**Kick-off: fan filter unit for cleanroom ceilings**

Contractors who fit out electronics and packaging cleanrooms want a fan filter unit from us: the powered box that lies on a HEPA panel in the ceiling and presses room air down through it. They want to buy the box without filters and fit those on site.

We expect 3,000 a year. Factory cost should stay under 170 euros. We are a sheet-metal works. There is no money for press tools for large parts, and assembly is by a small crew with hand tools.

**It must fit**
- A ceiling grid of 1200 x 600 mm; nothing may project beyond its own module.
- A HEPA panel 1170 x 570 x 70 mm, frame 20 mm wide, with a 5 mm soft gasket on top. It resists with about 120 Pa when new and is changed at 200 Pa.
- A washable prefilter, 495 x 495 x 21 mm.
- 230 V, 50 Hz, by a standard C13 cord.

**Targets**
- Mean air speed over the panel on the highest setting: at least 0.45 m/s with new filters, and at least 0.36 m/s when the panel is due for change. Even within 20% over the panel.
- At most 220 W, and 60 dB(A) at 1 m.
- At most 380 mm high overall, prefilter included.
- At most 32 kg without filters. Two fitters carry it; each lifting point takes 250 N.
- The box goes on and off its panel without tools, and stays seated at 200 Pa.
- The prefilter comes out by hand. The fan can be changed from above while the box stays in place.
- With the prefilter out, fingers are kept from moving parts to ISO 13857.
- The air speed is set by hand on the box and stays set.
- It runs day and night in air of 5 to 40 °C and up to 80% humidity. Nothing in the air path may shed.

# The design

**What the panel asks of the fan**

The panel measures 1.17 x 0.57 = 0.667 m². At 0.45 m/s that is 0.30 m³/s, or 1080 m³/h. The new panel takes 120 Pa; I allow 75 Pa for prefilter, grille and passages, so the fan must give about 195 Pa. A loaded panel at 200 Pa also pushes the box upward with 200 x 0.667 = 133 N.

**A wheel that a cheap motor can turn**

The cost aim points to a mains motor with speed taps instead of an electronic one, and the 220 W limit leaves room for it. A four-pole motor turns at about 1300 rpm under load. With a 380 mm wheel the tip runs at π x 0.38 x 1300/60 = 25.9 m/s, where ½ρu² is 400 Pa. Backward-curved blades should turn about 0.6 of that into pressure, or 240 Pa. A 280 mm wheel on the same motor would give (280/380)² x 240 = 130 Pa, which is too little. Two small fans would also need two motors.

The wheel has nine blades 60 mm high between an aluminium back plate and a shroud. A bell-mouthed ring dips 6 mm into the shroud's neck with a 3 mm gap, so little air leaks back.

**Keeping the stack under 380 mm**

An external-rotor motor sits inside the wheel, its top level with the blades' upper edge. The same 105 mm motor standing under the wheel would add the wheel's 62 mm and bring the height with prefilter from 342 to 404 mm.

**Sending the air round to the whole panel**

On a bare beam, the fan would blow straight down beside the wheel and starve the ends. So it stands on a plate 460 mm long that spans the width of the box. Air runs over the plate, turns down round both ends and flows back under it. There the space is 51 mm high and the air enters at about 2 m/s, a velocity pressure of 2.5 Pa against the panel's 120. Two upright guides, half a turn apart, cut the swirl and turn it toward the ends. There is no foam lining, since foam can shed.

**Weight instead of clamps**

Latches would cost parts and time above the ceiling. The box weighs 27.4 kg, or 269 N, twice the 133 N of lift, so it can simply lie on the gasket. This settles the metal too. About 22 kg of the box is steel sheet; in aluminium of the same gauge the whole box would weigh some 13 kg, or 127 N, and would float off. Stainless would do, but costs several times as much as galvanised DX51D. Sheet of 1.5 mm in place of 1 mm would bring the box to about 37 kg, past the limit.

The 25 mm bottom flange covers the 20 mm frame, and sealant closes the seams at its corners. Strips 2 mm thick reach 11 mm below it: past the 5 mm gasket and 6 mm down the frame. They leave 2.5 mm of play a side, and along each side the flange still covers the frame at either end of that play.

**Holding the fan still**

A 2 mm channel beam under the plate carries the fan from wall to wall. Motor, wheel and motor plate weigh about 5.3 kg, and the beam sags under 0.1 mm. Sway is the harder matter, as the wheel turns at 22 Hz. Four hangers folded from the plate tie it to the top of the box; I estimate that the fan then sways at about 40 Hz, still to be tested.

**A top that opens for the fan**

The top has a 420 mm opening, 20 mm clear of the wheel all round. A curb stands round it, and the tray with grille and inlet ring slips over the curb. Foam tape 6 mm thick seals the two, squeezed to 4.2 mm when the tray's walls meet the housing. Four M4 screws hold the tray from outside.

To change the fan, the fitter lifts off the tray, parts the plug, frees one cable clip and undoes four M6 screws through holes in the wheel's back plate. Motor and wheel come out as balanced.

The prefilter lies on the tray's rim between four tabs 500 mm apart, with 5 mm of play in all. The tabs are 14 mm high, so 7 mm of the filter stands free to grip.

**How far a finger reaches**

The grille has 20 mm square holes, which ask for 120 mm to anything that moves. Blades and rotor lie exactly that far behind it. The shroud's smooth neck comes within reach just below the inlet ring, at 96 mm.

**Controls**

A rotary switch gives off and three speeds, with detents that keep the setting. It sits on a board under a low cover on the housing's top, with a C14 inlet in a recess.

**Making 3,000 a year**

The housing, plate, beam, curb and tray are laser cut and folded, which needs no tools of their own. It asks for an inside radius of one thickness, reliefs at the corners and 0.2 mm of play a side where sheets nest. Ring and shroud are spun over mandrels, since press tools of that size are ruled out, and this asks for ductile aluminium and generous radii. At 27,000 blades a year a small stamping die pays, so all blades share one outline and one radius. The back plate is laser cut and its bore milled to fit the rotor. The switch's ivory plate is injection moulded, with 2° of draft.

Bought: motor, capacitor, switch, knob, inlet, cable gland, cable and balancing clips, handles, tape, sealant and fasteners.

**Order of assembly**

1. Press nuts, studs and standoffs into the sheets.
2. Rivet beam and guides to the plate, slide it into the shell's open end and rivet it to the walls.
3. Rivet in the end panels and seal them; add strips and handles.
4. Rivet curb and hangers to the top, and seal the curb.
5. Fit and wire the controls.
6. Balance the fan on the bench, lower it in and screw it down.
7. Stick on the tape and screw on the welded tray.

**Check against the brief**

- Module: met; 1182 x 582 mm over the rivet heads, in 1200 x 600.
- Panel, prefilter and cord: met; 2.5 mm of play a side on the panel, 5 mm in all for the prefilter, and a C14 inlet.
- Height: met; 342 of 380 mm with the prefilter.
- Mass: met; 27.4 of 32 kg.
- Seated at 200 Pa, on and off without tools: met; 269 N against 133 N.
- Prefilter and fan access: met; 7 mm of filter to grip, and a 380 mm wheel through a 420 mm opening.
- Air speed: to be tested. With 20 mm holes in the grille I estimate 0.50 m/s with new filters and 0.42 m/s at change; a finer grille lowers both, by an amount still to be worked out.
- Evenness and noise: to be tested.
- Power: to be measured. The motor is rated 190 W on high, but the wheel sets what it draws: with an estimated 130 W on the shaft, the motor must be at least 130/220 = 59% efficient to keep within 220 W. Its maker must confirm that before release.
- Lifting points: to be tested. Designed for 250 N, which puts 125/20 = 6 N/mm² in each M6 screw; the give of the thin sheet needs a proof pull.
- Fingers: to be measured at blades and rotor, which lie at 120 mm with nothing to spare for tolerances; missed at the shroud's neck, 96 mm against 120. Smooth as the neck is, it turns close to the fixed ring and can catch a finger, so before release the grille's holes must come down to 12 mm at most. These need only 80 mm, but resist the air more.
- Setting by hand: met, in three steps only.
- Climate and shedding: coated sheet and aluminium with no lining, but the foam tape's inner edge faces the air; shedding there, the motor's heat at 40 °C, and corrosion and bearing life over years of running in damp air, are to be tested.
- Cost: not costed; parts and hours must be added up against the 170 euros before release. Galvanised sheet, the tapped motor and the lack of clamps serve it.

One weak spot remains. On a very soft gasket the whole box may rock at 22 to 30 Hz, close to running speed. A run-down of the first unit must show whether the foam damps it. If it doesn't, the fan needs rubber mounts under its motor plate, or the panel a firmer gasket, which we would have to ask of the buyer.

design.py (build123d, millimetres) builds the pieces and their assembly, and ends with product, the parts list, where each made piece names the folder of its shop programs. Its other words: bodies: what moves as one, the first standing still; joins: how the copies of a body hold; joints: a tree, each at 0 in the pose drawn; after: joints that move first; holds_by: the pair that keeps a setting, or hand, or load; flexible: thin and springy; cables: drawn only; order: each copy with the way it comes from, and how far; show: about six seconds of the product at work; along: threaded on before the wire is fixed; yearly: how many are made in a year; spec: the ratings, loads, sizes and flows of such a product; harnesses: wires and cables with their ends, holds and runs, cut to length. Part 1 of 2:

FILE: design.py
"""Fan filter unit 1175 x 575: the fan box as delivered. The HEPA panel under it and the prefilter on its tray go in on site."""
from math import degrees

from build123d import *

# Sheet: DX51D+AZ150, bent with an inside radius of one thickness
T, THICK = 1, 2
RELIEF, SEAM = 2.5, 0.3
FIT = 0.2  # play a side where folded sheets nest
RIVET_D, RIVET_HOLE, RIVET_CROWN = 3.2, 3.4, 1.3
CLEAR = {2.2: 2.8, 3: 3.6, 4: 4.8, 5: 5.8, 6: 7, 10: 10.5}
CLINCH = {4: (5.4, 7.9, 2), 6: (8.7, 11, 4)}  # self-clinching nuts: shank, body, height
STANDOFF_D, STUD_D = 4.2, 4  # shanks of the self-clinching standoff M3 and stud M4
BEAD = 6  # sealant

# Housing; heights from its bottom face
L, W, H = 1175, 575, 230
FLANGE = 25  # seats on the 5 mm gasket that a HEPA panel 1170 x 570 x 70 carries on its frame
OPENING, OPENING_R = 420, 30  # the fan goes in and out through it
SEAM_IN = 10
SEAM_Z = (10, 80, 150, 220)
SEAM_Y = (-255, -150, 150, 255)
STRIP_H, STRIP_DROP, STRIP_Z = 40, 11, 17
LONG_STRIP, LONG_STRIP_X = 300, (-120, -40, 40, 120)
END_STRIP, END_STRIP_Y = 150, (-50, 50)

# Handles
HANDLE_X, HANDLE_PITCH = 575, 90
HANDLE_L, HANDLE_W, HANDLE_H, HANDLE_TOP, HANDLE_TOE = 108, 21, 36, 75, 11
ARCH_L, ARCH_H, HANDLE_POCKET, HANDLE_FLOOR, HANDLE_WASHER = 71, 27, (14, 13), 4, 1.6

# Fan plate, motor beam and air guides
PLATE_L, PLATE_W, PLATE_Z, PLATE_LIP = 460, W - 2 * (T + FIT), 52, 24
HANGER_W, HANGER_LAP = 56, 20  # four hangers tie the plate to the top: the fan sways at about 40 Hz, and turns at 22 at most
BEAM_W, BEAM_H, BEAM_RIVET_Y = 110, 25, (-250, -140, 140, 250)
BEAM_RIVET_X, PLATE_RIVET_X, PLATE_RIVET_Z = (-41, 0, 41), (-208, 208), 63
MOUNT_L, MOUNT_W, MOUNT_T, MOUNT_PITCH, HEAD_HOLE = 190, 100, 3, (70, 160), 12  # the motor plate; an M6 head passes HEAD_HOLE
GUIDE_X, GUIDE_RIVET_Z = -10, (87, 207)
GUIDE_L, GUIDE_H, GUIDE_ANGLE, GUIDE_LAP, GUIDE_FOOT = 170, 174, 38, 24, 60

# Tray, deck and grille, which lift off as one; heights from the housing's top
TRAY, TRAY_H = 502, 80  # a prefilter 495 x 495 x 21 lies on the rim, between the tabs
RIM, LEDGE, LEDGE_L = 10, 18, 80
TAB_L, TAB_H, SIDE_TAB_R, END_TAB_R = 100, 14, 10, 2
EAR, TRAY_SCREW_X, TRAY_SCREW_Z = 20, 241, 39
DECK, DECK_H, DECK_LIP = TRAY - 2 * T, 50, 20
GRILLE_D, MESH, MESH_PITCH, MESH_COUNT = 315, 20, 24, 13
REACH = 120  # from the grille to blades and rotor: ISO 13857 for square holes of 20
RING_PCD = 345

# Curb round the opening, over which the tray slips
GASKET_W, GASKET_T, GASKET_SQUEEZE = 9, 6, 1.8  # the tray's walls stand on the housing's top, and limit the squeeze
CURB, CURB_H = DECK - 2 * (T + FIT), DECK_H - T - GASKET_T + GASKET_SQUEEZE
CURB_FOOT, CURB_LIP, CURB_LINE = 34, 13, 222
CURB_SIDE_RIVETS, CURB_END_RIVETS = (-201, -67, 67, 201), (-74, 74)  # on CURB_LINE; the hangers' rivets stand at its corners

# Inlet ring and impeller
RING_D, RING_THROAT, RING_R = 365, 242, 35
WHEEL_D, EYE, EYE_R, SHROUD_H, SHROUD_T, OVERLAP = 380, 250, 20, 30, 1.5, 6
BLADES, BLADE_T, BLADE_H = 9, 1.5, 60
# Blades at 21 to 26 degrees: at 1300 rpm the wheel takes about 130 W, and gives 1080 m3/h (0.45 m/s) at about 240 Pa
BLADE_R, BLADE_OFFSET, BLADE_ARC = 185, 85, (31, 78)
LOWER_LUGS, UPPER_LUGS, LUG_ARC = (36, 72), (55, 72), 3
LUG_HEAD, LUG_SLOT = (3, 1), (11, 1.8)
SPIGOT_PLAY = 0.04  # of the rotor in the back plate's bore
WEIGHT_ARC, WEIGHT_H, WEIGHT_T = 3, 8, 0.4
WEIGHTS = {1: 3, 5: 49}  # blade and height of a balancing clip in each plane; they differ from fan to fan

# External-rotor motor and its cable
MOTOR_FOOT, MOTOR_FOOT_H, MOTOR_PCD, MOTOR_H = 92, 22, 70, 105
ROTOR_D, ROTOR_FLANGE, ROTOR_FLANGE_T, ROTOR_PCD = 102, 134, 8, 120
CABLE_D, CABLE_ANGLE, CABLE_Z = 6.7, 235, 9
CLIP_D, CLIP_T, CLIP_ARM = 6, 1.2, 11
LEAD_CLIP_AT, PLUG_AT = (-140, -170), (-205, -85, 8)
LIP_CLIP_AT, LIP_CLIP_SLOPE = (T - PLATE_L / 2, 40, 20), 45  # it leads the cable up and clear of the lip's edge

# Control box; places from its middle on the housing's top
BOX_X, BOX_Y = -322, 136
BOX_L, BOX_W, BOX_H = 120, 170, 30
NOTCH_L, NOTCH_W = 54, 30
LID_SCREWS = [(x, y) for x in (-53, 53) for y in (0, 65)]
VENT_D, VENT_Y, VENT_X, SLOT_X, SLOT_L = 2.5, 51.5, (-29, -18, -7), 11, 13
DIAL_Y = -24
FACE, FACE_H, FACE_WALL, FACE_PITCH = 86, 9, 2.2, 60.3  # wall plate of the 86 type
KNOB_D, KNOB_H, KNOB_WALL, KNOB_TURN = 27, 14, 2, 270
NUT_HOLE = 20  # in the plate, under the knob: takes a socket for the switch's nut
TICK = (0.8, 4, 0.3)  # the knob's pointer and the marks of its four positions

# Inside the control box
NOTCH_Y = BOX_W / 2 - NOTCH_W
BRACKET_FOOT, BRACKET_RIVETS = 19, [(-39, 74), (39, 74)]
INLET_CUT, INLET_Z, INLET_DEPTH = (27.5, 20), 14.5, 16  # IEC 60320 C14
INLET_PINS = {"L": (-7, -2), "N": (7, -2), "PE": (0, 2)}
BOARD_L, BOARD_W, BOARD_T, BOARD_Y, BOARD_POST = 108, 58, 1.6, -15, 8
BOARD_HOLES = [(x, BOARD_Y + y) for x in (-49.5, 49.5) for y in (-24.5, 24.5)]
SWITCH_D, SWITCH_H, SHAFT_D, SHAFT_L, SHAFT_FLAT = 24, BOX_H - BOARD_POST - BOARD_T, 6, 23, 4.5
BUSH_D, BUSH_L, BUSH_NUT_H, PEG_D, PEG_Y = 10, 6, 2, 3, 10
SWITCH_PINS, PIN_HOLE = [(7, 0), (0, -7), (-5, -5), (-7, 0)], 1.3  # common, high, middle, low
CAPACITOR, CAPACITOR_AT = (35, 47, 23), (40, 59)
CAPACITOR_EAR, CAPACITOR_EAR_T, CAPACITOR_RIM = 6, 2.5, 1.5
GLAND_AT, GLAND_HOLE, GLAND_H, GLAND_THREAD, GLAND_PANEL = (-45, 42), 12.2, 21, 7, 2
EARTH_AT, TAG_T, SPRING_T, NUT_H, WASHER_T = (-14, 2), 0.8, 0.9, 3.2, 0.8
EARTH_Z = (0, TAG_T + SPRING_T + NUT_H)  # the inlet's tag and the motor's, each under a nut of its own

TOP = STRIP_DROP + H
SHROUD_Z = H + DECK_H - REACH
RING_H = REACH - T - SHROUD_H + OVERLAP
WHEEL_Z = SHROUD_Z - BLADE_H - THICK
SEAT_Z = WHEEL_Z - PLATE_Z - MOUNT_T  # the rotor's flange, over the motor's foot
UP = (Align.CENTER, Align.CENTER, Align.MIN)
DOWN = (Align.CENTER, Align.CENTER, Align.MAX)
BOTH, FLIP = (Rot(0, 0, 0), Rot(0, 0, 180)), Rot(180, 0, 0)
MOTOR_HOLES = PolarLocations(MOTOR_PCD / 2, 4, 45).locations
ROTOR_HOLES = PolarLocations(ROTOR_PCD / 2, 4).locations
RING_HOLES = PolarLocations(RING_PCD / 2, 6, 30).locations
MOUNT_HOLES = GridLocations(*MOUNT_PITCH, 2, 2).locations
BEAM_HOLES = [Pos(x, y) for x in (-MOUNT_PITCH[0] / 2, MOUNT_PITCH[0] / 2) for y in BEAM_RIVET_Y]
HANGER_HOLES = GridLocations(2 * CURB_LINE, 2 * CURB_LINE, 2, 2).locations
CURB_HOLES = [turn * Pos(*at) for turn in BOTH for at in [(x, -CURB_LINE) for x in CURB_SIDE_RIVETS] + [(-CURB_LINE, y) for y in CURB_END_RIVETS]]
TRAY_HOLES = [(x, TRAY_SCREW_Z) for x in (-TRAY_SCREW_X, TRAY_SCREW_X)]
CURB_NUTS = [turn * Pos(x, T - CURB / 2, z) * Rot(-90, 0, 0) for turn in BOTH for x, z in TRAY_HOLES]
HANDLE_HOLES = [turn * Pos(-HANDLE_X, y) for turn in BOTH for y in (-HANDLE_PITCH / 2, HANDLE_PITCH / 2)]
BLADE_PLACES = [Rot(0, 0, 360 * i / BLADES) * Pos(-BLADE_OFFSET, 0) for i in range(BLADES)]
CLIP_PLACES = [Pos(*LEAD_CLIP_AT) * Rot(0, 0, 90), Pos(*LIP_CLIP_AT) * Rot(LIP_CLIP_SLOPE, 90, 0)]
CLIP_HOLES = [place * Pos(CLIP_ARM, 0) for place in CLIP_PLACES]
GUIDE_PLACES = [turn * Pos(GUIDE_X + GUIDE_LAP / 2, -PLATE_W / 2) for turn in BOTH]
TRAY_END = Rot(0, 0, -90) * Pos(0, -TRAY / 2)
GUIDE_HOLE = Rot(0, 0, GUIDE_ANGLE) * Pos(GUIDE_L - GUIDE_FOOT / 2, GUIDE_LAP / 2)


def folded(plane, corners, width, middle=0, t=T, radius=None):
    """A bent strip of sheet, from its outside corners in the plane, counter-clockwise."""
    with BuildPart() as strip:
        with BuildSketch(plane.offset(middle)):
            add(bent_section(corners, t, radius or t))
        extrude(amount=width / 2, both=True)
    return strip.part


def bent_section(corners, t, radius):
    with BuildSketch() as section:
        with BuildLine():
            Polyline(*corners)
            offset(amount=t, side=Side.LEFT, kind=Kind.INTERSECTION)
        make_face()
        for corner in corners[1:-1]:
            fillet(section.vertices().sort_by_distance(corner)[1], radius)
            fillet(section.vertices().sort_by_distance(corner)[0], radius + t)
    return section.sketch


def pan(length, width, depth, t=T):
    """A sheet with its outer face on z = 0 and four flanges folded down."""
    with BuildPart() as sheet:
        for plane, a, b in ((Plane.XZ, length, width), (Plane.YZ, width, length)):
            add(folded(plane, [(a / 2, -depth), (a / 2, 0), (-a / 2, 0), (-a / 2, -depth)], b - 2 * RELIEF * t, t=t))
    return sheet.part


def pierce(plane, places, d):
    """Round holes through all, square to the plane, in the piece being built."""
    with BuildSketch(plane) as holes:
        with Locations(*places):
            Circle(d / 2)
    extrude(holes.sketch, amount=L, both=True, mode=Mode.SUBTRACT)


def make_shell():
    seam_x = (SEAM_IN - L / 2, L / 2 - SEAM_IN)
    with BuildPart() as shell:
        add(folded(Plane.YZ, [(W / 2 - FLANGE, 0), (W / 2, 0), (W / 2, H), (-W / 2, H), (-W / 2, 0), (FLANGE - W / 2, 0)], L))
        with Locations((-L / 2, 0), (L / 2, 0)):  # the end panels' flanges lie level with the shell's
            Box(2 * (FLANGE + SEAM), W, RELIEF, align=UP, mode=Mode.SUBTRACT)
        with BuildSketch(Plane.XY.offset(H)):
            RectangleRounded(OPENING, OPENING, OPENING_R)
        extrude(amount=-T, mode=Mode.SUBTRACT)
        pierce(Plane.XZ, [(x, z) for x in seam_x for z in SEAM_Z] + [(x, STRIP_Z) for x in LONG_STRIP_X]
               + [(x, PLATE_RIVET_Z) for x in BEAM_RIVET_X + PLATE_RIVET_X], RIVET_HOLE)
        with Locations(*[turn * on_wall(GUIDE_X, z) for turn in BOTH for z in GUIDE_RIVET_Z]):
            Hole(RIVET_HOLE / 2, T)
        pierce(Plane.XY, HANDLE_HOLES, CLEAR[6])
        pierce(Plane.XY, CURB_HOLES + HANGER_HOLES, RIVET_HOLE)
        pierce(Plane.XY, [(x, y) for x in seam_x for y in SEAM_Y], RIVET_HOLE)
        box = Plane((BOX_X, BOX_Y, H))
        pierce(box, LID_SCREWS + [(x, y + DIAL_Y) for x, y in BOARD_HOLES], STANDOFF_D)
        pierce(box, BRACKET_RIVETS, RIVET_HOLE)
        pierce(box, [GLAND_AT], GLAND_HOLE)
        pierce(box, [EARTH_AT, CAPACITOR_AT], STUD_D)
    return shell.part


def make_end_panel():
    w, h = PLATE_W, H - T
    with BuildPart() as panel:
        with Locations(Pos(0, 0, h / 2) * Rot(0, -90, 0)):
            add(pan(h, w, FLANGE))
        pierce(Plane.XZ, [(SEAM_IN, z) for z in SEAM_Z], RIVET_HOLE)
        pierce(Plane.YZ, [(y, STRIP_Z) for y in END_STRIP_Y], RIVET_HOLE)
        with Locations(*[(SEAM_IN, y, h) for y in SEAM_Y]):
            Hole(RIVET_HOLE / 2, T)
        with Locations((L / 2 - HANDLE_X, 0, h)), GridLocations(0, HANDLE_PITCH, 1, 2):
            Hole(CLINCH[6][0] / 2, T)
    return panel.part


def strip(length, rivets):
    """Reaches below the housing and locates it on the HEPA panel's frame."""
    with BuildPart() as plate:
        with BuildSketch():
            with Locations((0, STRIP_H / 2 - STRIP_DROP)):
                RectangleRounded(length, STRIP_H, 3)
        extrude(amount=THICK)
        pierce(Plane.XY, [(x, STRIP_Z) for x in rivets], RIVET_HOLE)
    return plate.part


def make_long_strip():
    return strip(LONG_STRIP, LONG_STRIP_X)


def make_end_strip():
    return strip(END_STRIP, END_STRIP_Y)


def make_fan_plate():
    """Its upper face on z = 0, with lips and hangers folded up."""
    x, h = PLATE_L / 2, H - T - PLATE_Z
    with BuildPart() as plate:
        with Locations(Pos(0, 0, -T) * FLIP):
            add(pan(PLATE_L, PLATE_W, PLATE_LIP))
        with Locations(*[turn * Pos(0, y) for turn in BOTH for y in (-CURB_LINE, CURB_LINE)]):
            add(folded(Plane.XZ, [(x, RELIEF), (x, h), (x - HANGER_LAP, h)], HANGER_W))
        with GridLocations(0, PLATE_W, 1, 2):  # the beam's ends come up through the lips
            Box(BEAM_W - 2 * RELIEF, 2 * RELIEF * THICK, 2 * PLATE_LIP, mode=Mode.SUBTRACT)
        pierce(Plane.XZ, [(x, PLATE_RIVET_Z - PLATE_Z) for x in PLATE_RIVET_X], RIVET_HOLE)
        pierce(Plane.XY, BEAM_HOLES + [place * GUIDE_HOLE for place in GUIDE_PLACES], RIVET_HOLE)
        pierce(Plane.XY, MOTOR_HOLES, HEAD_HOLE)
        pierce(Plane.XY, MOUNT_HOLES, CLEAR[6])
        with Locations(*CLIP_HOLES):
            Hole(STUD_D / 2, T)
        with Locations((0, 0, h)), Locations(*HANGER_HOLES):
            Hole(RIVET_HOLE / 2, T)
    return plate.part


def make_motor_beam():
    """A channel whose ends are folded up against the long walls."""
    x, y, relief = BEAM_W / 2, PLATE_W / 2, 2 * RELIEF * THICK
    with BuildPart() as beam:
        add(folded(Plane.XZ, [(x, -BEAM_H), (x, 0), (-x, 0), (-x, -BEAM_H)], PLATE_W - relief, t=THICK))
        add(folded(Plane.YZ, [(-y, PLATE_LIP), (-y, -THICK), (y, -THICK), (y, PLATE_LIP)], BEAM_W - relief, t=THICK))
        pierce(Plane.XZ, [(x, PLATE_RIVET_Z - PLATE_Z + T) for x in BEAM_RIVET_X], RIVET_HOLE)
        pierce(Plane.XY, BEAM_HOLES, RIVET_HOLE)
        pierce(Plane.XY, MOTOR_HOLES, HEAD_HOLE)
        pierce(Plane.XY, MOUNT_HOLES, CLINCH[6][0])
    return beam.part


def make_motor_plate():
    """Stays on the motor, and is screwed to the beam from above."""
    with BuildPart() as plate:
        with BuildSketch():
            RectangleRounded(MOUNT_W, MOUNT_L, 10)
        extrude(amount=MOUNT_T)
        pierce(Plane.XY, MOTOR_HOLES + MOUNT_HOLES, CLEAR[6])
    return plate.part


def make_air_guide():
    """The tongue of a half volute: it turns the impeller's swirl toward one end of the box."""
    vane = Rot(0, 0, GUIDE_ANGLE)
    tip = (vane * Pos(GUIDE_L, 0)).position
    with BuildPart() as guide:
        add(folded(Plane.XY, [(-GUIDE_LAP, 0), (0, 0), tip], GUIDE_H - RELIEF, (GUIDE_H + RELIEF) / 2))
        with Locations(vane):
            Box(2 * GUIDE_LAP, 2 * GUIDE_LAP, PLATE_LIP + T, align=UP, mode=Mode.SUBTRACT)  # clears the beam's end
            add(folded(Plane.YZ, [(0, GUIDE_LAP), (0, 0), (GUIDE_LAP, 0)], GUIDE_FOOT, GUIDE_L - GUIDE_FOOT / 2))
        pierce(Plane.XZ, [(-GUIDE_LAP / 2, z - PLATE_Z) for z in GUIDE_RIVET_Z], RIVET_HOLE)
        pierce(Plane.XY, [GUIDE_HOLE], RIVET_HOLE)
    return guide.part


def curb_channel(length):
    y = CURB / 2
    return folded(Plane.YZ, [(CURB_LIP - y, CURB_H), (-y, CURB_H), (-y, 0), (CURB_FOOT - y, 0)], length)


def make_curb_side():
    """Round the fan's axis. Its web runs on over the ends of its neighbours, and carries the tray's nuts there."""
    lug = CURB_LIP - T
    with BuildPart() as side:
        add(curb_channel(CURB - 2 * (CURB_LIP + SEAM)))
        with BuildSketch(Plane.XZ.offset(CURB / 2)), Locations((0, CURB_H / 2)):
            Rectangle(CURB, CURB_H - 2 * RELIEF)
            with GridLocations(CURB - lug, 0, 2, 1):
                Rectangle(lug, CURB_H)
        extrude(amount=-T)
        with GridLocations(CURB, 0, 2, 1):
            Box(2 * (CURB_FOOT + SEAM), CURB, RELIEF, align=UP, mode=Mode.SUBTRACT)
        pierce(Plane.XY, [(x, -CURB_LINE) for x in CURB_SIDE_RIVETS], RIVET_HOLE)
        pierce(Plane.XZ, TRAY_HOLES, CLINCH[4][0])
    return side.part


def make_curb_end():
    """Round the fan's axis."""
    with BuildPart() as end:
        add(curb_channel(CURB - 2 * (T + SEAM)), rotation=(0, 0, -90))
        pierce(Plane.XY, CURB_HOLES + HANGER_HOLES, RIVET_HOLE)
    return end.part


def make_deck():
    with BuildSketch() as field:
        with GridLocations(MESH_PITCH, MESH_PITCH, MESH_COUNT, MESH_COUNT):
            Rectangle(MESH, MESH)
        Circle(GRILLE_D / 2, mode=Mode.INTERSECT)
    with BuildPart() as deck:
        with Locations((0, 0, DECK_H)):
            add(pan(DECK, DECK, DECK_LIP))
        with GridLocations(TRAY, DECK, 2, 2):  # room for the ears of the tray's ends
            Box(2 * (EAR + SEAM), 2 * RELIEF, DECK_H, align=UP, mode=Mode.SUBTRACT)
        extrude(field.faces().filter_by(lambda cell: cell.area > MESH), amount=DECK_H, dir=(0, 0, 1), mode=Mode.SUBTRACT)
        pierce(Plane.XY, RING_HOLES, RIVET_HOLE)
    return deck.part


def tray_wall(tab_r):
    """Outer face on y = 0. The rim carries the prefilter, the tab keeps it in place."""
    length, below = TRAY - 2 * (T + RELIEF), TRAY_H - RELIEF
    with BuildPart() as wall:
        add(folded(Plane.YZ, [(LEDGE, TRAY_H), (0, TRAY_H), (0, 0)], length))
        with BuildSketch(Plane.XY.offset(below)):
            with Locations((0, RIM + LEDGE / 2)):
                Rectangle(TRAY - 2 * LEDGE_L, LEDGE)
            with Locations((0, T + RELIEF - SEAM + LEDGE)), GridLocations(length, 0, 2, 1):  # mitres
                RegularPolygon(LEDGE, 4)
            Rectangle(TAB_L + 2 * T, 2 * LEDGE)
        extrude(amount=RELIEF, mode=Mode.SUBTRACT)
        with BuildSketch(Plane.XZ) as tab:
            Rectangle(TAB_L, TRAY_H + TAB_H, align=(Align.CENTER, Align.MIN))
            fillet(tab.vertices().group_by(Axis.Y)[-1], tab_r)
        extrude(amount=-T)
    return wall.part


def make_tray_side():
    with BuildPart() as side:
        add(tray_wall(SIDE_TAB_R))
        Box(TRAY, T, TRAY_H - RELIEF, align=(Align.CENTER, Align.MIN, Align.MIN))
        pierce(Plane.XZ, TRAY_HOLES, CLEAR[4])
    return side.part


def make_tray_end():
    x, h = TRAY / 2 - T, TRAY_H - RELIEF
    with BuildPart() as end:
        add(tray_wall(END_TAB_R))
        add(folded(Plane.XY, [(-x, EAR), (-x, 0), (x, 0), (x, EAR)], h, h / 2))  # the ears wrap the deck's corners
        pierce(Plane.YZ, [(TRAY / 2 - TRAY_SCREW_X, TRAY_SCREW_Z)], CLEAR[4])
    return end.part


def make_inlet_ring():
    with BuildPart() as ring:
        with BuildSketch(Plane.XZ):
            add(bent_section([(RING_D / 2, RING_H), (RING_THROAT / 2, RING_H), (RING_THROAT / 2, 0)], T, RING_R))
        revolve(axis=Axis.Z)
        pierce(Plane.XY, RING_HOLES, RIVET_HOLE)
    return ring.part


def cut_lug_slots(lugs):
    with BuildSketch() as slots:
        with Locations(*[place * Rot(0, 0, a) * Pos(BLADE_R, 0) for place in BLADE_PLACES for a in lugs]):
            SlotOverall(*LUG_SLOT, rotation=90)
    extrude(slots.sketch, amount=THICK, mode=Mode.SUBTRACT)


def make_back_plate(bore=ROTOR_D):
    with BuildPart() as plate:
        Cylinder(WHEEL_D / 2, THICK, align=UP)
        Hole(bore / 2)
        pierce(Plane.XY, ROTOR_HOLES, CLEAR[5])
        pierce(Plane.XY, MOUNT_HOLES, HEAD_HOLE)  # the way to the motor plate's screws: the wheel stays on its rotor
        cut_lug_slots(LOWER_LUGS)
    return plate.part


def make_shroud():
    with BuildPart() as shroud:
        with BuildSketch(Plane.XZ):
            add(bent_section([(EYE / 2, SHROUD_H), (EYE / 2, 0), (WHEEL_D / 2, 0)], SHROUD_T, EYE_R))
        revolve(axis=Axis.Z)
        cut_lug_slots(UPPER_LUGS)
    return shroud.part


def blade_band(start, arc, low, high, t=BLADE_T):
    with BuildPart() as band:
        with BuildSketch(Plane.XZ.rotated((0, 0, start))):
            with Locations((BLADE_R, (low + high) / 2)):
                Rectangle(t, abs(high - low))
        revolve(axis=Axis.Z, revolution_arc=arc)
    return band.part


def make_blade(staked=True):
    """Round the axis of its curve. The lugs pass back plate and shroud, and are staked."""
    wide, high = LUG_HEAD if staked else (BLADE_T, LUG_HEAD[0] * LUG_HEAD[1] / BLADE_T)
    with BuildPart() as blade:
        add(blade_band(BLADE_ARC[0], BLADE_ARC[1] - BLADE_ARC[0], 0, BLADE_H))
        for lugs, root, face, way in ((LOWER_LUGS, 0, -THICK, -1), (UPPER_LUGS, BLADE_H, BLADE_H + SHROUD_T, 1)):
            for a in lugs:
                add(blade_band(a - LUG_ARC / 2, LUG_ARC, root, face))
                add(blade_band(a - LUG_ARC / 2, LUG_ARC, face, face + way * high, wide))
    return blade.part


def make_control_box():
    with BuildPart() as box:
        with Locations((0, 0, BOX_H)):
            add(pan(BOX_L, BOX_W, BOX_H))
        with BuildSketch():  # closed corners
            with GridLocations(0, BOX_W - T, 1, 2):
                Rectangle(BOX_L, T)
            with GridLocations(BOX_L - T, 0, 2, 1):
                Rectangle(T, BOX_W - 2 * (T + SEAM))
        extrude(amount=BOX_H - RELIEF)
        with Locations((0, BOX_W / 2)):
            Box(NOTCH_L, 2 * NOTCH_W, BOX_H, align=UP, mode=Mode.SUBTRACT)
        pierce(Plane.XY, LID_SCREWS, CLEAR[3])
        pierce(Plane.XY, [(x, DIAL_Y) for x in (-FACE_PITCH / 2, FACE_PITCH / 2)], CLEAR[2.2])
        pierce(Plane.XY, [(0, DIAL_Y)], CLEAR[BUSH_D])
        pierce(Plane.XY, [(0, DIAL_Y + PEG_Y)], PEG_D + SEAM)
        pierce(Plane.XY, [(x, VENT_Y) for x in VENT_X], VENT_D)
        with BuildSketch(Plane.XY.offset(BOX_H)), Locations((SLOT_X, VENT_Y)):
            SlotOverall(SLOT_L, VENT_D)
        extrude(amount=-T, mode=Mode.SUBTRACT)
    return box.part


def make_inlet_bracket():
    x, back, h = NOTCH_L / 2, BOX_W / 2 - T - SEAM, BOX_H - T - SEAM
    with BuildPart() as bracket:
        add(folded(Plane.XY, [(-x - T, back), (-x - T, NOTCH_Y - T), (x + T, NOTCH_Y - T), (x + T, back)], h, h / 2))
        with Locations((0, back)):
            Box(BOX_L, 2 * (BRACKET_FOOT + T), RELIEF, align=UP, mode=Mode.SUBTRACT)
        with Locations(*[Pos(0, back - BRACKET_FOOT / 2) * turn for turn in BOTH]):
            add(folded(Plane.XZ, [(x, h), (x, 0), (x + BRACKET_FOOT, 0)], BRACKET_FOOT))
        with Locations((0, NOTCH_Y, INLET_Z)):
            Box(INLET_CUT[0], 2 * T, INLET_CUT[1], mode=Mode.SUBTRACT)
        pierce(Plane.XY, BRACKET_RIVETS, RIVET_HOLE)
    return bracket.part


def face_plate_body():
    with BuildPart() as body:
        with BuildSketch():
            RectangleRounded(FACE, FACE, 4)
        extrude(amount=FACE_H, taper=2)
        fillet(body.edges().group_by(Axis.Z)[-1], 2)
        with PolarLocations(0, 4), Locations((0, KNOB_D / 2 + TICK[1], FACE_H)):
            Box(*TICK, align=DOWN, mode=Mode.SUBTRACT)
    return body.part


def make_face_plate():
    inside, bosses = FACE_H - FACE_WALL, GridLocations(FACE_PITCH, 0, 2, 1).locations
    with BuildPart() as plate:
        add(face_plate_body())
        with BuildSketch():
            RectangleRounded(FACE - 2 * FACE_WALL, FACE - 2 * FACE_WALL, 2)
        extrude(amount=inside, taper=2, mode=Mode.SUBTRACT)
        with Locations(*bosses):  # screwed from inside the box
            Cone(2.5, 2.6, inside, align=UP)
            Cone(1, 0.9, inside, align=UP, mode=Mode.SUBTRACT)
        Hole(NUT_HOLE / 2)
    return plate.part


def make_speed_board():
    """Round the switch's axis."""
    with BuildPart() as board:
        with Locations((0, BOARD_Y)):
            Box(BOARD_L, BOARD_W, BOARD_T, align=UP)
        pierce(Plane.XY, BOARD_HOLES, CLEAR[3])
        pierce(Plane.XY, SWITCH_PINS, PIN_HOLE)
    return board.part


# Bought parts
def make_handle():
    with BuildPart() as handle:
        with BuildSketch(Plane.YZ) as side:
            half = [(HANDLE_L / 2, 0), (HANDLE_L / 2 - 0.5, HANDLE_TOE), (HANDLE_TOP / 2, HANDLE_H)]
            Polygon(*half, *[(-y, z) for y, z in reversed(half)], align=None)
            fillet(side.vertices().group_by(Axis.Y)[-1], 6)
        extrude(amount=HANDLE_W / 2, both=True)
        draft(handle.faces().filter_by(Axis.X), Plane.XY, 1.5)
        flanks = handle.faces().sort_by(Axis.X)
        fillet([e for e in flanks[0].edges() + flanks[-1].edges() if e.center().Z > 1], 1.2)
        with BuildSketch(Plane.YZ) as arch:
            Trapezoid(ARCH_L, ARCH_H, 87, align=(Align.CENTER, Align.MIN))
            fillet(arch.vertices().group_by(Axis.Y)[-1], 5)
        extrude(amount=HANDLE_W, both=True, mode=Mode.SUBTRACT)
        with BuildSketch(Plane.XY.offset(HANDLE_FLOOR)), GridLocations(0, HANDLE_PITCH, 1, 2):  # pockets for the screw heads
            RectangleRounded(*HANDLE_POCKET, 1.5)
        extrude(amount=HANDLE_H, mode=Mode.SUBTRACT)
        pierce(Plane.XY, GridLocations(0, HANDLE_PITCH, 1, 2).locations, 6.6)
    return handle.part


def make_knob():
    inside = KNOB_H - KNOB_WALL
    with BuildPart() as knob:
        Cone(KNOB_D / 2, KNOB_D / 2 - 0.8, KNOB_H, align=UP)
        fillet(knob.edges().sort_by(Axis.Z)[-1], 1.5)
        with Locations((0, -KNOB_D / 3, KNOB_H)):
            Box(*TICK, align=DOWN, mode=Mode.SUBTRACT)
        add(make_sleeve(KNOB_D - 3 * KNOB_WALL, SHAFT_D + 2 * KNOB_WALL, inside), mode=Mode.SUBTRACT)
        with BuildSketch():  # its socket is 0.05 tight on the D shaft
            Circle((SHAFT_D - 0.05) / 2)
            with Locations((0, SHAFT_FLAT)):
                Rectangle(SHAFT_D, SHAFT_D, mode=Mode.SUBTRACT)
        extrude(amount=inside, mode=Mode.SUBTRACT)
    return knob.part


def make_balancing_clip():
    """Round the axis of the blade's curve. It grips the leading edge, on which the spin presses it home."""
    with BuildPart() as clip:
        add(blade_band(BLADE_ARC[0] - degrees(WEIGHT_T / BLADE_R), WEIGHT_ARC, 0, WEIGHT_H, BLADE_T + 2 * WEIGHT_T))
        add(blade_band(BLADE_ARC[0], WEIGHT_ARC, 0, WEIGHT_H, BLADE_T - 0.08), mode=Mode.SUBTRACT)
    return clip.part


def make_motor_stator():
    with BuildPart() as stator:
        Cylinder(MOTOR_FOOT / 2, MOTOR_FOOT_H, align=UP)
        Cylinder(15, MOTOR_H - 10, align=UP)  # bearing tube
        with Locations(*MOTOR_HOLES):
            Hole(3, 15)
    return stator.part


def make_motor_rotor():
    with BuildPart() as rotor:
        with Locations((0, 0, MOTOR_H)):
            Cylinder((ROTOR_D - SPIGOT_PLAY) / 2, MOTOR_H - MOTOR_FOOT_H - 2, align=DOWN)
        fillet(rotor.edges().sort_by(Axis.Z)[-1], 12)
        with Locations((0, 0, SEAT_Z)):
            Cylinder(ROTOR_FLANGE / 2, ROTOR_FLANGE_T, align=DOWN)
        Cylinder(15.03, MOTOR_H - 10, align=UP, mode=Mode.SUBTRACT)
        pierce(Plane.XY, ROTOR_HOLES, 5)
    return rotor.part


def make_speed_switch():
    """A nut on its bush draws it against the cover, where its peg takes the torque."""
    with BuildPart() as switch:
        Cylinder(SWITCH_D / 2, SWITCH_H, align=UP)
        with Locations((0, 0, SWITCH_H)):
            add(make_sleeve(BUSH_D, SHAFT_D + 0.06, BUSH_L))
        with Locations((0, PEG_Y, SWITCH_H)):
            Cylinder(PEG_D / 2, T, align=UP)
        with Locations(*SWITCH_PINS):
            Cylinder(0.5, 3, align=DOWN)
    return switch.part


def make_switch_nut():
    r, flats, lead = BUSH_D / 2, 12, 0.15
    with BuildPart() as nut:
        with BuildSketch(Plane.XZ):
            Polygon((r + lead, 0), (0.58 * flats, 0), (0.58 * flats, BUSH_NUT_H - 0.052 * flats), (0.49 * flats, BUSH_NUT_H),
                    (r + lead, BUSH_NUT_H), (r, BUSH_NUT_H - lead), (r, lead), align=None)
        revolve(axis=Axis.Z)
        add(make_nut(BUSH_D, flats, BUSH_NUT_H), mode=Mode.INTERSECT)
    return nut.part


def make_switch_shaft():
    with BuildPart() as shaft:
        Cylinder(SHAFT_D / 2, SHAFT_L, align=UP)
        with Locations((0, SHAFT_FLAT, SHAFT_L)):
            Box(SHAFT_D, SHAFT_D, KNOB_H, align=DOWN, mode=Mode.SUBTRACT)
    return shaft.part


def make_capacitor():
    """The case; its two leads are laid as a harness."""
    wide, long, high = CAPACITOR
    middle = -CAPACITOR_EAR - long / 2
    with BuildPart() as capacitor:
        with Locations((0, middle)):
            Box(*CAPACITOR, align=UP)
        with BuildSketch(Plane.YZ.offset(-wide / 2)), Locations((middle, high / 2)):  # the resin lies below the rim
            Rectangle(long - 3, high - 3)
        extrude(amount=CAPACITOR_RIM, mode=Mode.SUBTRACT)
        fillet(capacitor.edges().filter_by(Axis.X).group_by(SortBy.LENGTH)[-1], 1)
        with BuildSketch():
            with Locations((0, -1.5)):
                RectangleRounded(12, 13, 4)
        extrude(amount=CAPACITOR_EAR_T)
        Hole(2.15)
    return capacitor.part


def make_mains_inlet():
    w, h = INLET_CUT
    with BuildPart() as inlet:
        with BuildSketch():
            RectangleRounded(31, 24, 2)
        extrude(amount=3)
        with BuildSketch():
            RectangleRounded(w - 0.4, h - 0.4, 2.3)
        extrude(amount=-INLET_DEPTH)
        with BuildSketch(Plane.XZ):  # snaps behind the panel
            Polygon((-w / 2 - 0.8, -1.1), (0.5 - w / 2, -8), (w / 2 - 0.5, -8), (w / 2 + 0.8, -1.1), align=None)
        extrude(amount=4, both=True)
        with BuildSketch(Plane.XY.offset(3)):
            Polygon((-12.3, -8.3), (12.3, -8.3), (12.3, 3.3), (7.3, 8.3), (-7.3, 8.3), (-12.3, 3.3), align=None)
        extrude(amount=-16.5, mode=Mode.SUBTRACT)
        with Locations(*[(x, y, -INLET_DEPTH) for x, y in INLET_PINS.values()]):
            Box(2, 4, 17.5, align=UP)
            Box(0.8, 6.3, 8, align=DOWN)
    return inlet.part


def gland_piece(section, flats=0, low=0, high=0):
    """A half section turned round the cable, with a hexagon between two heights."""
    with BuildPart() as piece:
        with BuildSketch(Plane.XZ):
            Polygon(*section, align=None)
        revolve(axis=Axis.Z)
        if flats:
            add(Pos(0, 0, low) * make_nut(13, flats, high - low))
    return piece.part


def make_gland_body():
    return gland_piece([(3.9, -GLAND_THREAD), (6, -GLAND_THREAD), (6, 1), (7, 1), (7, 5), (6.2, 5), (6.2, 13.9), (4.9, 13.9), (4.9, 5), (3.9, 5)], 15, 1, 5)


def make_gland_seal():
    """Closed on the cable; with the ring under the hexagon."""
    r = CABLE_D / 2
    return Part() + [gland_piece([(r, 5), (4.9, 5), (4.9, 14.8), (4.2, 19.5), (r, 19.5)]), make_sleeve(15, 12.2, 1)]


def make_gland_dome():
    return gland_piece([(6.2, 6), (7.2, 6), (7.2, 14.7), (6.4, 18.3), (4.7, GLAND_H), (4.2, GLAND_H), (4.2, 19.5), (4.9, 14.8), (6.2, 14.1)], 15, 6, 13.4)


def make_gland_nut():
    return gland_piece([(6, -GLAND_THREAD), (7, -GLAND_THREAD), (7, -GLAND_PANEL), (6, -GLAND_PANEL)], 18, -GLAND_THREAD, -GLAND_PANEL)


def make_cable_clip():
    r = CLIP_D / 2 + CLIP_T
    with BuildPart() as clip:
        with BuildSketch(Plane.XZ):
            Rectangle(CLIP_ARM + 5, 2 * CLIP_T, align=Align.MIN)
            with Locations((0, r)):
                Circle(r)
                Circle(r - CLIP_T, mode=Mode.SUBTRACT)
        extrude(amount=5, both=True)
        pierce(Plane.XY, [(CLIP_ARM, 0)], 4.4)
    return clip.part


def make_rivet(grip):
    """Blind rivet as set, its mandrel broken off inside the head."""
    r = RIVET_D / 2
    with BuildPart() as rivet:
        with BuildSketch(Plane.XZ):
            with BuildLine():
                Polyline((3.35, 0.4), (3.35, 0), (r, 0), (r, -grip), (2.3, -grip), (2.3, -grip - 1.5), (r, -grip - 3.2),
                         (0, -grip - 3.2), (0, 0), (1, 0), (1, RIVET_CROWN))
                RadiusArc((1, RIVET_CROWN), (3.35, 0.4), 5)
            make_face()
        revolve(axis=Axis.Z)
    return rivet.part


def make_screw(d, length, head, high, key, dome=0.5):
    with BuildPart() as screw:
        Cylinder(head / 2, high, align=UP)
        fillet(screw.edges().sort_by(Axis.Z)[-1], dome)
        Cylinder(d / 2, length, align=DOWN)
        with BuildSketch(Plane.XY.offset(high)):
            RegularPolygon(key / 2, 6, major_radius=False)
        extrude(amount=-0.6 * high, mode=Mode.SUBTRACT)
    return screw.part


def make_sleeve(outside, bore, length):
    with BuildPart() as sleeve:
        Cylinder(outside / 2, length, align=UP)
        if bore:
            Hole(bore / 2)
    return sleeve.part


def make_nut(d, flats, high):
    with BuildPart() as nut:
        with BuildSketch():
            RegularPolygon(flats / 2, 6, major_radius=False)
        extrude(amount=high)
        Hole(d / 2)
    return nut.part


def make_clinch_nut(d):
    shank, body, high = CLINCH[d]
    with BuildPart() as nut:
        Cylinder(body / 2, high, align=UP)
        Cylinder(shank / 2, 0.9, align=DOWN)
        Hole(d / 2)
    return nut.part


# Sealant as cured
def make_end_seal():
    """In the four open corners of the left end panel, and along its flanges."""
    w, h = W - 2 * T, H - T
    end = Plane((-L / 2, 0, h / 2), (0, 1, 0), (1, 0, 0))
    with BuildPart() as seal:
        with BuildSketch(end.offset(T)), GridLocations(w - BEAD, h - BEAD, 2, 2):
            Rectangle(BEAD, BEAD)
        extrude(amount=FLANGE + BEAD / 2 - T)
        with BuildSketch(end.offset(FLANGE)):
            Rectangle(w, h)
            with Locations((0, -BEAD / 2)):
                Rectangle(w - BEAD, h, mode=Mode.SUBTRACT)
        extrude(amount=BEAD / 2, both=True)
        add([make_shell(), Pos(-L / 2, 0) * make_end_panel()], mode=Mode.SUBTRACT)
    return seal.part


def make_curb_seal():
    """Along the edges of the curb's feet, and round the inside of its four corner joints."""
    inner = CURB - 2 * CURB_FOOT
    with BuildPart() as seal:
        with BuildSketch():
            with GridLocations(0, inner, 1, 2):
                Rectangle(inner, BEAD)
            with GridLocations(inner, 0, 2, 1):
                Rectangle(BEAD, CURB)
        extrude(amount=BEAD / 2)
        with BuildSketch(*[Plane(turn * Plane.XZ.offset(CURB / 2).location) for turn in BOTH]):
            with Locations((0, CURB_H / 2)):
                Rectangle(CURB, CURB_H)
                Rectangle(CURB - BEAD, CURB_H - BEAD, mode=Mode.SUBTRACT)
                Rectangle(inner, CURB_H, mode=Mode.SUBTRACT)
            with Locations((0, CURB_H)):
                Rectangle(CURB - 2 * CURB_LIP - BEAD, CURB_H, mode=Mode.SUBTRACT)
        extrude(amount=-BEAD / 2)
        add([turn * piece for piece in (make_curb_side(), make_curb_end()) for turn in BOTH], mode=Mode.SUBTRACT)
        add([place * make_clinch_nut(4) for place in CURB_NUTS], mode=Mode.SUBTRACT)
    return seal.part


def make_deck_gasket():
    """Tape on the curb's lips, butted at the corners, at its free thickness."""
    outside = CURB - CURB_LIP + GASKET_W - 2 * T
    with BuildPart() as gasket:
        Box(outside, outside, GASKET_T, align=UP)
        Box(outside - 2 * GASKET_W, outside - 2 * GASKET_W, GASKET_T, align=UP, mode=Mode.SUBTRACT)
    return gasket.part


# Places in the product
def on_wall(x, z, out=0):
    return Pos(x, -W / 2 - out, z) * Rot(90, 0, 0)


def on_end(y, z, out=0):
    return Pos(-L / 2 - out, y, z) * Rot(0, 0, -90) * Rot(90, 0, 0)


def twice(places):
    """Places on the housing, and the same half a turn further on."""
    return [HOUSING * turn * place for turn in BOTH for place in places]


def in_box(places, z=0):
    return [BOX * Pos(x, y, z) for x, y in places]

HOUSING, ROOF = Pos(0, 0, STRIP_DROP), Pos(0, 0, TOP)
PLATE, WHEEL = HOUSING * Pos(0, 0, PLATE_Z), HOUSING * Pos(0, 0, WHEEL_Z)
MOTOR = PLATE * Pos(0, 0, MOUNT_T)
BOX = Pos(BOX_X, BOX_Y, TOP)
BOARD = BOX * Pos(0, DIAL_Y, BOARD_POST - T)
SHAFT = BOARD * Pos(0, 0, BOARD_T + SWITCH_H)
INLET = BOX * Pos(0, NOTCH_Y, INLET_Z) * Rot(0, 0, 180) * Rot(90, 0, 0)
GLAND = BOX * Pos(*GLAND_AT, -T) * FLIP
CAPACITOR_PLACE = BOX * Pos(*CAPACITOR_AT)
STUDS = [(PLATE * hole, 2 * CLIP_T) for hole in CLIP_HOLES] + [(CAPACITOR_PLACE, CAPACITOR_EAR_T)]  # with the thickness that each clamps
RIVETS = {
    "guides": [PLATE * place * GUIDE_HOLE * Pos(0, 0, -T) * FLIP for place in GUIDE_PLACES],
    "ends": twice([Pos(SEAM_IN - L / 2, y, H) for y in SEAM_Y]),
    "curb": [ROOF * hole * Pos(0, 0, T) for hole in CURB_HOLES],
    "ring": [ROOF * hole * Pos(0, 0, DECK_H) for hole in RING_HOLES],
    "bracket": in_box(BRACKET_RIVETS, T)}
WALL_RIVETS = {
    "plate": twice([on_wall(x, PLATE_RIVET_Z) for x in PLATE_RIVET_X] + [on_wall(GUIDE_X, z) for z in GUIDE_RIVET_Z]),
    "ends": twice([on_wall(x, z) for x in (SEAM_IN - L / 2, L / 2 - SEAM_IN) for z in SEAM_Z])}
STRIP_RIVETS = {
    "strips": twice([on_wall(x, STRIP_Z, THICK) for x in LONG_STRIP_X] + [on_end(y, STRIP_Z, THICK) for y in END_STRIP_Y]),
    "beam": [PLATE * hole * Pos(0, 0, -T - THICK) * FLIP for hole in BEAM_HOLES],
    "hangers": [ROOF * hole * Pos(0, 0, T) for hole in HANGER_HOLES]}
BEAM_RIVETS = {"beam": twice([on_wall(x, PLATE_RIVET_Z) for x in BEAM_RIVET_X])}

if __name__ == "__main__":
    end_panel, handle, guide, blade = make_end_panel(), make_handle(), make_air_guide(), make_blade()
    tray_side, tray_end, clip, end_seal = make_tray_side(), make_tray_end(), make_cable_clip(), make_end_seal()
    rivet, wall_rivet, strip_rivet, beam_rivet = [make_rivet(T + t + gap) for t in (T, THICK) for gap in (0, FIT)]
    screw_m3, screw_m4, screw_m6 = make_screw(3, 6, 5.7, 1.65, 2, 1.4), make_screw(4, 8, 7.6, 2.2, 2.5, 1.9), make_screw(6, 12, 10, 6, 5)
    clinch_nut, stud = make_clinch_nut(6), make_sleeve(STUD_D, 0, 12)
    assembly = Compound(children=[
        HOUSING * make_shell(),  # Shell-1
        *[place * end_panel for place in twice([Pos(-L / 2, 0)])],  # End panel
        *[HOUSING * turn * end_seal for turn in BOTH],  # End seal
        *[place * make_long_strip() for place in twice([on_wall(0, 0)])],  # Long strip
        *[place * make_end_strip() for place in twice([on_end(0, 0)])],  # End strip
        *[place * handle for place in twice([Pos(-HANDLE_X, 0, H)])],  # Handle
        *[ROOF * hole * Pos(0, 0, HANDLE_FLOOR) * make_sleeve(12, 6.4, HANDLE_WASHER) for hole in HANDLE_HOLES],  # Handle washer
        *[ROOF * hole * Pos(0, 0, HANDLE_FLOOR + HANDLE_WASHER) * screw_m6 for hole in HANDLE_HOLES],  # Handle screw, thread lock
        *[ROOF * hole * Pos(0, 0, -2 * T) * FLIP * clinch_nut for hole in HANDLE_HOLES],  # Clinch nut M6
        PLATE * make_fan_plate(),  # Fan plate-1
        PLATE * Pos(0, 0, -T) * make_motor_beam(),  # Motor beam-1
        *[PLATE * hole * Pos(0, 0, -T - THICK) * FLIP * clinch_nut for hole in MOUNT_HOLES],  # Clinch nut M6
        *[PLATE * place * guide for place in GUIDE_PLACES],  # Air guide
        PLATE * make_motor_plate(),  # Motor plate-1
        *[MOTOR * hole * screw_m6 for hole in MOUNT_HOLES],  # Fan screw, thread lock
        MOTOR * make_motor_stator(),  # Motor stator-1
        MOTOR * make_motor_rotor(),  # Motor rotor-1
        *[PLATE * hole * FLIP * screw_m6 for hole in MOTOR_HOLES],  # Motor screw, thread lock
        WHEEL * make_back_plate(),  # Impeller back plate-1
        *[WHEEL * Pos(0, 0, THICK) * place * blade for place in BLADE_PLACES],  # Impeller blade
        HOUSING * Pos(0, 0, SHROUD_Z) * make_shroud(),  # Impeller shroud-1
        *[WHEEL * hole * Pos(0, 0, THICK) * make_screw(5, 10, 8.5, 5, 4) for hole in ROTOR_HOLES],  # Rotor screw, thread lock
        *[WHEEL * Pos(0, 0, THICK + z) * BLADE_PLACES[n - 1] * make_balancing_clip() for n, z in WEIGHTS.items()],  # Balancing clip
        *[ROOF * turn * make_curb_side() for turn in BOTH],  # Curb side
        *[ROOF * turn * make_curb_end() for turn in BOTH],  # Curb end
        *[ROOF * place * make_clinch_nut(4) for place in CURB_NUTS],  # Clinch nut M4
        ROOF * make_curb_seal(),  # Curb seal-1
        ROOF * Pos(0, 0, CURB_H - GASKET_SQUEEZE / 2) * make_deck_gasket(),  # Deck gasket-1
        ROOF * make_deck(),  # Grille deck-1
        ROOF * Pos(0, 0, DECK_H - T - RING_H) * make_inlet_ring(),  # Inlet ring-1
        *[place * tray_side for place in twice([Pos(0, -TRAY / 2, H)])],  # Tray side
        *[ROOF * turn * TRAY_END * tray_end for turn in BOTH],  # Tray end
        *[place * screw_m4 for place in twice([on_wall(x, H + z, (TRAY - W) / 2) for x, z in TRAY_HOLES])],  # Tray screw, thread lock
        BOX * make_control_box(),  # Control box-1
        BOX * make_inlet_bracket(),  # Inlet bracket-1
        INLET * make_mains_inlet(),  # Mains inlet-1
        BOX * Pos(0, DIAL_Y, BOX_H) * make_face_plate(),  # Face plate-1
        *[BOX * Pos(x, DIAL_Y, BOX_H - T) * FLIP * make_screw(2.2, 6.5, 4.2, 1.8, 1.5, 0.8) for x in (-FACE_PITCH / 2, FACE_PITCH / 2)],  # Plate screw
        SHAFT * Pos(0, 0, SHAFT_L + KNOB_WALL - KNOB_H) * make_knob(),  # Knob-1
        BOARD * make_speed_board(),  # Speed board-1
        BOARD * Pos(0, 0, BOARD_T) * make_speed_switch(),  # Speed switch-1
        SHAFT * make_switch_shaft(),  # Switch shaft-1
        SHAFT * Pos(0, 0, T) * make_switch_nut(),  # Switch nut-1
        *[BOARD * Pos(x, y, -BOARD_POST) * make_sleeve(STANDOFF_D, 3, BOARD_POST) for x, y in BOARD_HOLES],  # Board standoff
        *[place * make_sleeve(STANDOFF_D, 3, BOX_H) for place in in_box(LID_SCREWS, -T)],  # Box standoff
        *[BOARD * Pos(x, y, BOARD_T) * screw_m3 for x, y in BOARD_HOLES],  # Screw M3, thread lock
        *[place * screw_m3 for place in in_box(LID_SCREWS, BOX_H)],  # Screw M3, thread lock
        CAPACITOR_PLACE * make_capacitor(),  # Run capacitor-1
        BOX * Pos(*EARTH_AT, -T) * stud,  # Earth stud-1
        *[BOX * Pos(*EARTH_AT, z + TAG_T) * make_sleeve(7.6, 4.1, SPRING_T) for z in EARTH_Z],  # Earth lock washer
        *[BOX * Pos(*EARTH_AT, z + TAG_T + SPRING_T) * make_nut(4, 7, NUT_H) for z in EARTH_Z],  # Earth nut
        GLAND * make_gland_body(),  # Cable gland-1
        GLAND * make_gland_seal(),  # Gland seal-1
        GLAND * make_gland_dome(),  # Gland dome nut-1
        GLAND * Pos(0, 0, GLAND_PANEL - T) * make_gland_nut(),  # Gland nut-1
        *[PLATE * place * clip for place in CLIP_PLACES],  # Cable clip
        *[place * Pos(0, 0, -T) * stud for place, _ in STUDS],  # Stud M4
        *[place * Pos(0, 0, z) * make_sleeve(9, 4.3, WASHER_T) for place, z in STUDS],  # Washer M4
        *[place * Pos(0, 0, z + WASHER_T) * make_nut(4, 7, 5) for place, z in STUDS],  # Lock nut M4
        *[place * rivet for row in RIVETS.values() for place in row],  # Rivet
        *[place * wall_rivet for row in WALL_RIVETS.values() for place in row],  # Wall rivet
        *[place * strip_rivet for row in STRIP_RIVETS.values() for place in row],  # Strip rivet
        *[place * beam_rivet for place in BEAM_RIVETS["beam"]],  # Beam rivet
    ])


ABOVE, BELOW, LEFT, RIGHT, FRONT, BACK = [0, 0, 1], [0, 0, -1], [-1, 0, 0], [1, 0, 0], [0, -1, 0], [0, 1, 0]


def put(piece, numbers, way, travel=40):
    return {"put": [f"{piece}-{n}" for n in numbers], "from": way, "travel": travel}


def gun(piece, numbers):
    # Sealant comes from a gun while its seam lies open
    return {"put": [f"{piece}-{n}" for n in numbers], "in_place": "poured"}


def group(name, steps, way, travel):
    return [{"group": name, "steps": steps}, {"put": ["@" + name], "from": way, "travel": travel}]


def set_rivets(piece, rows, row):
    """One step for each side from which the rivets of that row are set."""
    sides = {}
    for n, (name, place) in enumerate([(name, place) for name in rows for place in rows[name]], 1):
        if name == row:
            sides.setdefault(tuple(round(c) for c in place.z_axis.direction), []).append(n)
    return [put(piece, numbers, list(way), 15) for way, numbers in sides.items()]


def point(place, x=0, y=0, z=0):
    return [round(c, 2) for c in (place * Pos(x, y, z)).position]


def inlet_tab(net):
    return {"on": "Mains inlet-1", "by": "spade 6.3", "at": point(INLET, *INLET_PINS[net], -INLET_DEPTH - 4), "out": FRONT}


def capacitor_lead(side):
    wide, long, high = CAPACITOR
    return {"on": "Run capacitor-1", "by": "lead", "out": LEFT,
            "at": point(CAPACITOR_PLACE, CAPACITOR_RIM - wide / 2, side * long / 4 - long / 2 - CAPACITOR_EAR, high / 2)}


def clip_hold(n):
    clip = PLATE * CLIP_PLACES[n - 1]
    return {"by": f"Cable clip-{n}", "at": point(clip, z=CLIP_D / 2 + CLIP_T), "along": [round(c, 2) for c in clip.y_axis.direction]}


def motor_cable(start, end):
    return {"kind": "6x0.5 cable", "d": CABLE_D, "from": start, "to": end,
            "cores": [[net, str(n), str(n), colour, AMPS] for n, (net, colour) in enumerate(CORES.items(), 1)]}


def made(folder, material="galvanised steel DX51D", finish="zinc steel", **more):
    return {"folder": folder, "material": material, "finish": finish, **more}


def thread(male, d, pitch, place, start, end):
    return {"male": male, "d": d, "pitch": pitch, "from": point(place, z=start), "to": point(place, z=end)}


MOTOR_UNIT = ("external-rotor fan motor 230 V 190 W, 1300 rpm, clockwise seen on the rotor, 3 speed taps, capacitor run, ball bearings, "
              "thermal protector")
SWITCH = "rotary fan switch for boards, off and 3 speeds with detents, 250 V 3 A, bush M10 x 0.75 with locating peg, plastic D shaft 6 x 23"
GLAND_UNIT = {"bought": "cable gland M12 x 1.5, cable 3.5 to 7 mm, nylon, IP68", "material": "PA6", "finish": "light grey plastic"}
BLIND_RIVET = {"material": "mild steel", "finish": "zinc steel", "grams": 0.7, "set": True}
SEALANT = {"bought": "polyurethane adhesive sealant, cleanroom grade, from the cartridge", "material": "polyurethane", "finish": "light grey rubber"}
LEAD = MOTOR * Rot(0, 0, CABLE_ANGLE)
PLUG = {"by": "Mini-Fit 2x3", "at": point(PLATE, *PLUG_AT), "row": RIGHT}
AMPS = 0.85
CORES = {"N": "blue", "AUX": "orange", "LOW": "grey", "MID": "black", "HIGH": "brown", "PE": "green-yellow"}
CURBS = [f"Curb {wall}-{n}" for wall in ("side", "end") for n in (1, 2)]

product = {
    "name": "Cleanroom fan filter unit 1175 x 575",
    "yearly": 3000,
    "pieces": {
        "Shell": made("shell"),
        "End panel": made("end_panel"),
        "Long strip": made("long_strip"),
        "End strip": made("end_strip"),
        "End seal": {**SEALANT, "grams": 23},
        "Curb seal": {**SEALANT, "grams": 36},
        "Deck gasket": {"bought": "self-adhesive sealing tape 9 x 6, soft closed-cell PVC foam, from the roll", "material": "foam",
                        "finish": "dark grey foam", "grams": 10},
        "Handle": {"bought": "bridge handle, holes 90 apart for M6, glass-filled nylon, black", "material": "PA6-GF30",
                   "finish": "#2c2d33 plastic", "grams": 32},
        "Fan plate": made("fan_plate"),
        "Motor beam": made("motor_beam"),
        "Motor plate": made("motor_plate"),
        "Air guide": made("air_guide"),
        "Curb side": made("curb_side"),
        "Curb end": made("curb_end"),
        "Impeller back plate": made("back_plate", "aluminium 5052-H32", "aluminium"),
        "Impeller blade": made("blade", "aluminium 5052-H32", "aluminium", set=True),
        "Impeller shroud": made("shroud", "aluminium 5052-H32", "aluminium"),
        "Grille deck": made("deck"),
        "Inlet ring": made("inlet_ring", "aluminium 3003-H14", "aluminium"),
        "Tray side": made("tray_side"),
        "Tray end": made("tray_end"),
        "Control box": made("control_box"),
        "Inlet bracket": made("inlet_bracket"),
        "Face plate": made("face_plate", "PC V0", "#e9e6d8 plastic"),
        "Knob": {"bought": "plain push-on knob 27 x 14 with pointer, for a 6 mm D shaft, ivory", "material": "ABS V0",
                 "finish": "#e9e6d8 plastic", "grams": 4},
        "Speed board": made("speed_board", "FR4", "green"),
        "Motor stator": {"bought": MOTOR_UNIT, "material": "aluminium, steel and copper", "finish": "aluminium", "grams": 2100,
                         "threads": [thread(False, 6, 1, hole, 0, 15) for hole in MOTOR_HOLES]},
        "Motor rotor": {"bought": MOTOR_UNIT, "material": "aluminium and steel", "finish": "black paint", "grams": 1500,
                        "threads": [thread(False, 5, 0.8, hole, SEAT_Z, SEAT_Z - ROTOR_FLANGE_T) for hole in ROTOR_HOLES]},
        "Speed switch": {"bought": SWITCH, "material": "PBT", "finish": "black plastic", "grams": 12,
                         "threads": [thread(True, BUSH_D, 0.75, Pos(0, 0, SWITCH_H), 0, BUSH_L)]},
        "Switch shaft": {"bought": SWITCH, "material": "PA6", "finish": "black plastic", "grams": 1},
        "Switch nut": {"bought": "thin panel nut M10x0.75, hexagon 12, 2 thick, brass", "material": "brass", "finish": "nickel", "grams": 0.9,
                       "threads": [thread(False, BUSH_D, 0.75, Pos(), 0, BUSH_NUT_H)]},
        "Balancing clip": {"bought": "barbed balancing clip for fan blades 1.5 thick, spring steel", "material": "spring steel",
                           "finish": "zinc steel", "grams": 0.5, "flexible": True},
        "Run capacitor": {"bought": "fan run capacitor 5 uF 450 V, 47 x 35 x 23, leads", "material": "ABS", "finish": "black plastic", "grams": 49},
        "Mains inlet": {"bought": "IEC appliance inlet C14, 10 A, snap-in, 1 mm panel", "material": "PA6", "finish": "black plastic", "grams": 10},
        "Cable gland": {**GLAND_UNIT, "grams": 2, "threads": [thread(True, 12, 1.5, Pos(), 1, -GLAND_THREAD)]},
        "Gland seal": {**GLAND_UNIT, "material": "rubber", "finish": "black rubber", "grams": 0.6},
        "Gland dome nut": {**GLAND_UNIT, "grams": 1.3},
        "Gland nut": {**GLAND_UNIT, "grams": 1, "threads": [thread(False, 12, 1.5, Pos(), -GLAND_PANEL, -GLAND_THREAD)]},
        "Cable clip": {"bought": "nylon P-clip 6 mm, 10 wide, M4, black", "material": "PA6", "finish": "black plastic", "grams": 0.7, "flexible": True},
        "Rivet": {"bought": "blind rivet ISO 15979 3.2 x 6, steel", **BLIND_RIVET},
        "Wall rivet": {"bought": "blind rivet ISO 15979 3.2 x 6, steel", **BLIND_RIVET},
        "Strip rivet": {"bought": "blind rivet ISO 15979 3.2 x 8, steel", **BLIND_RIVET},
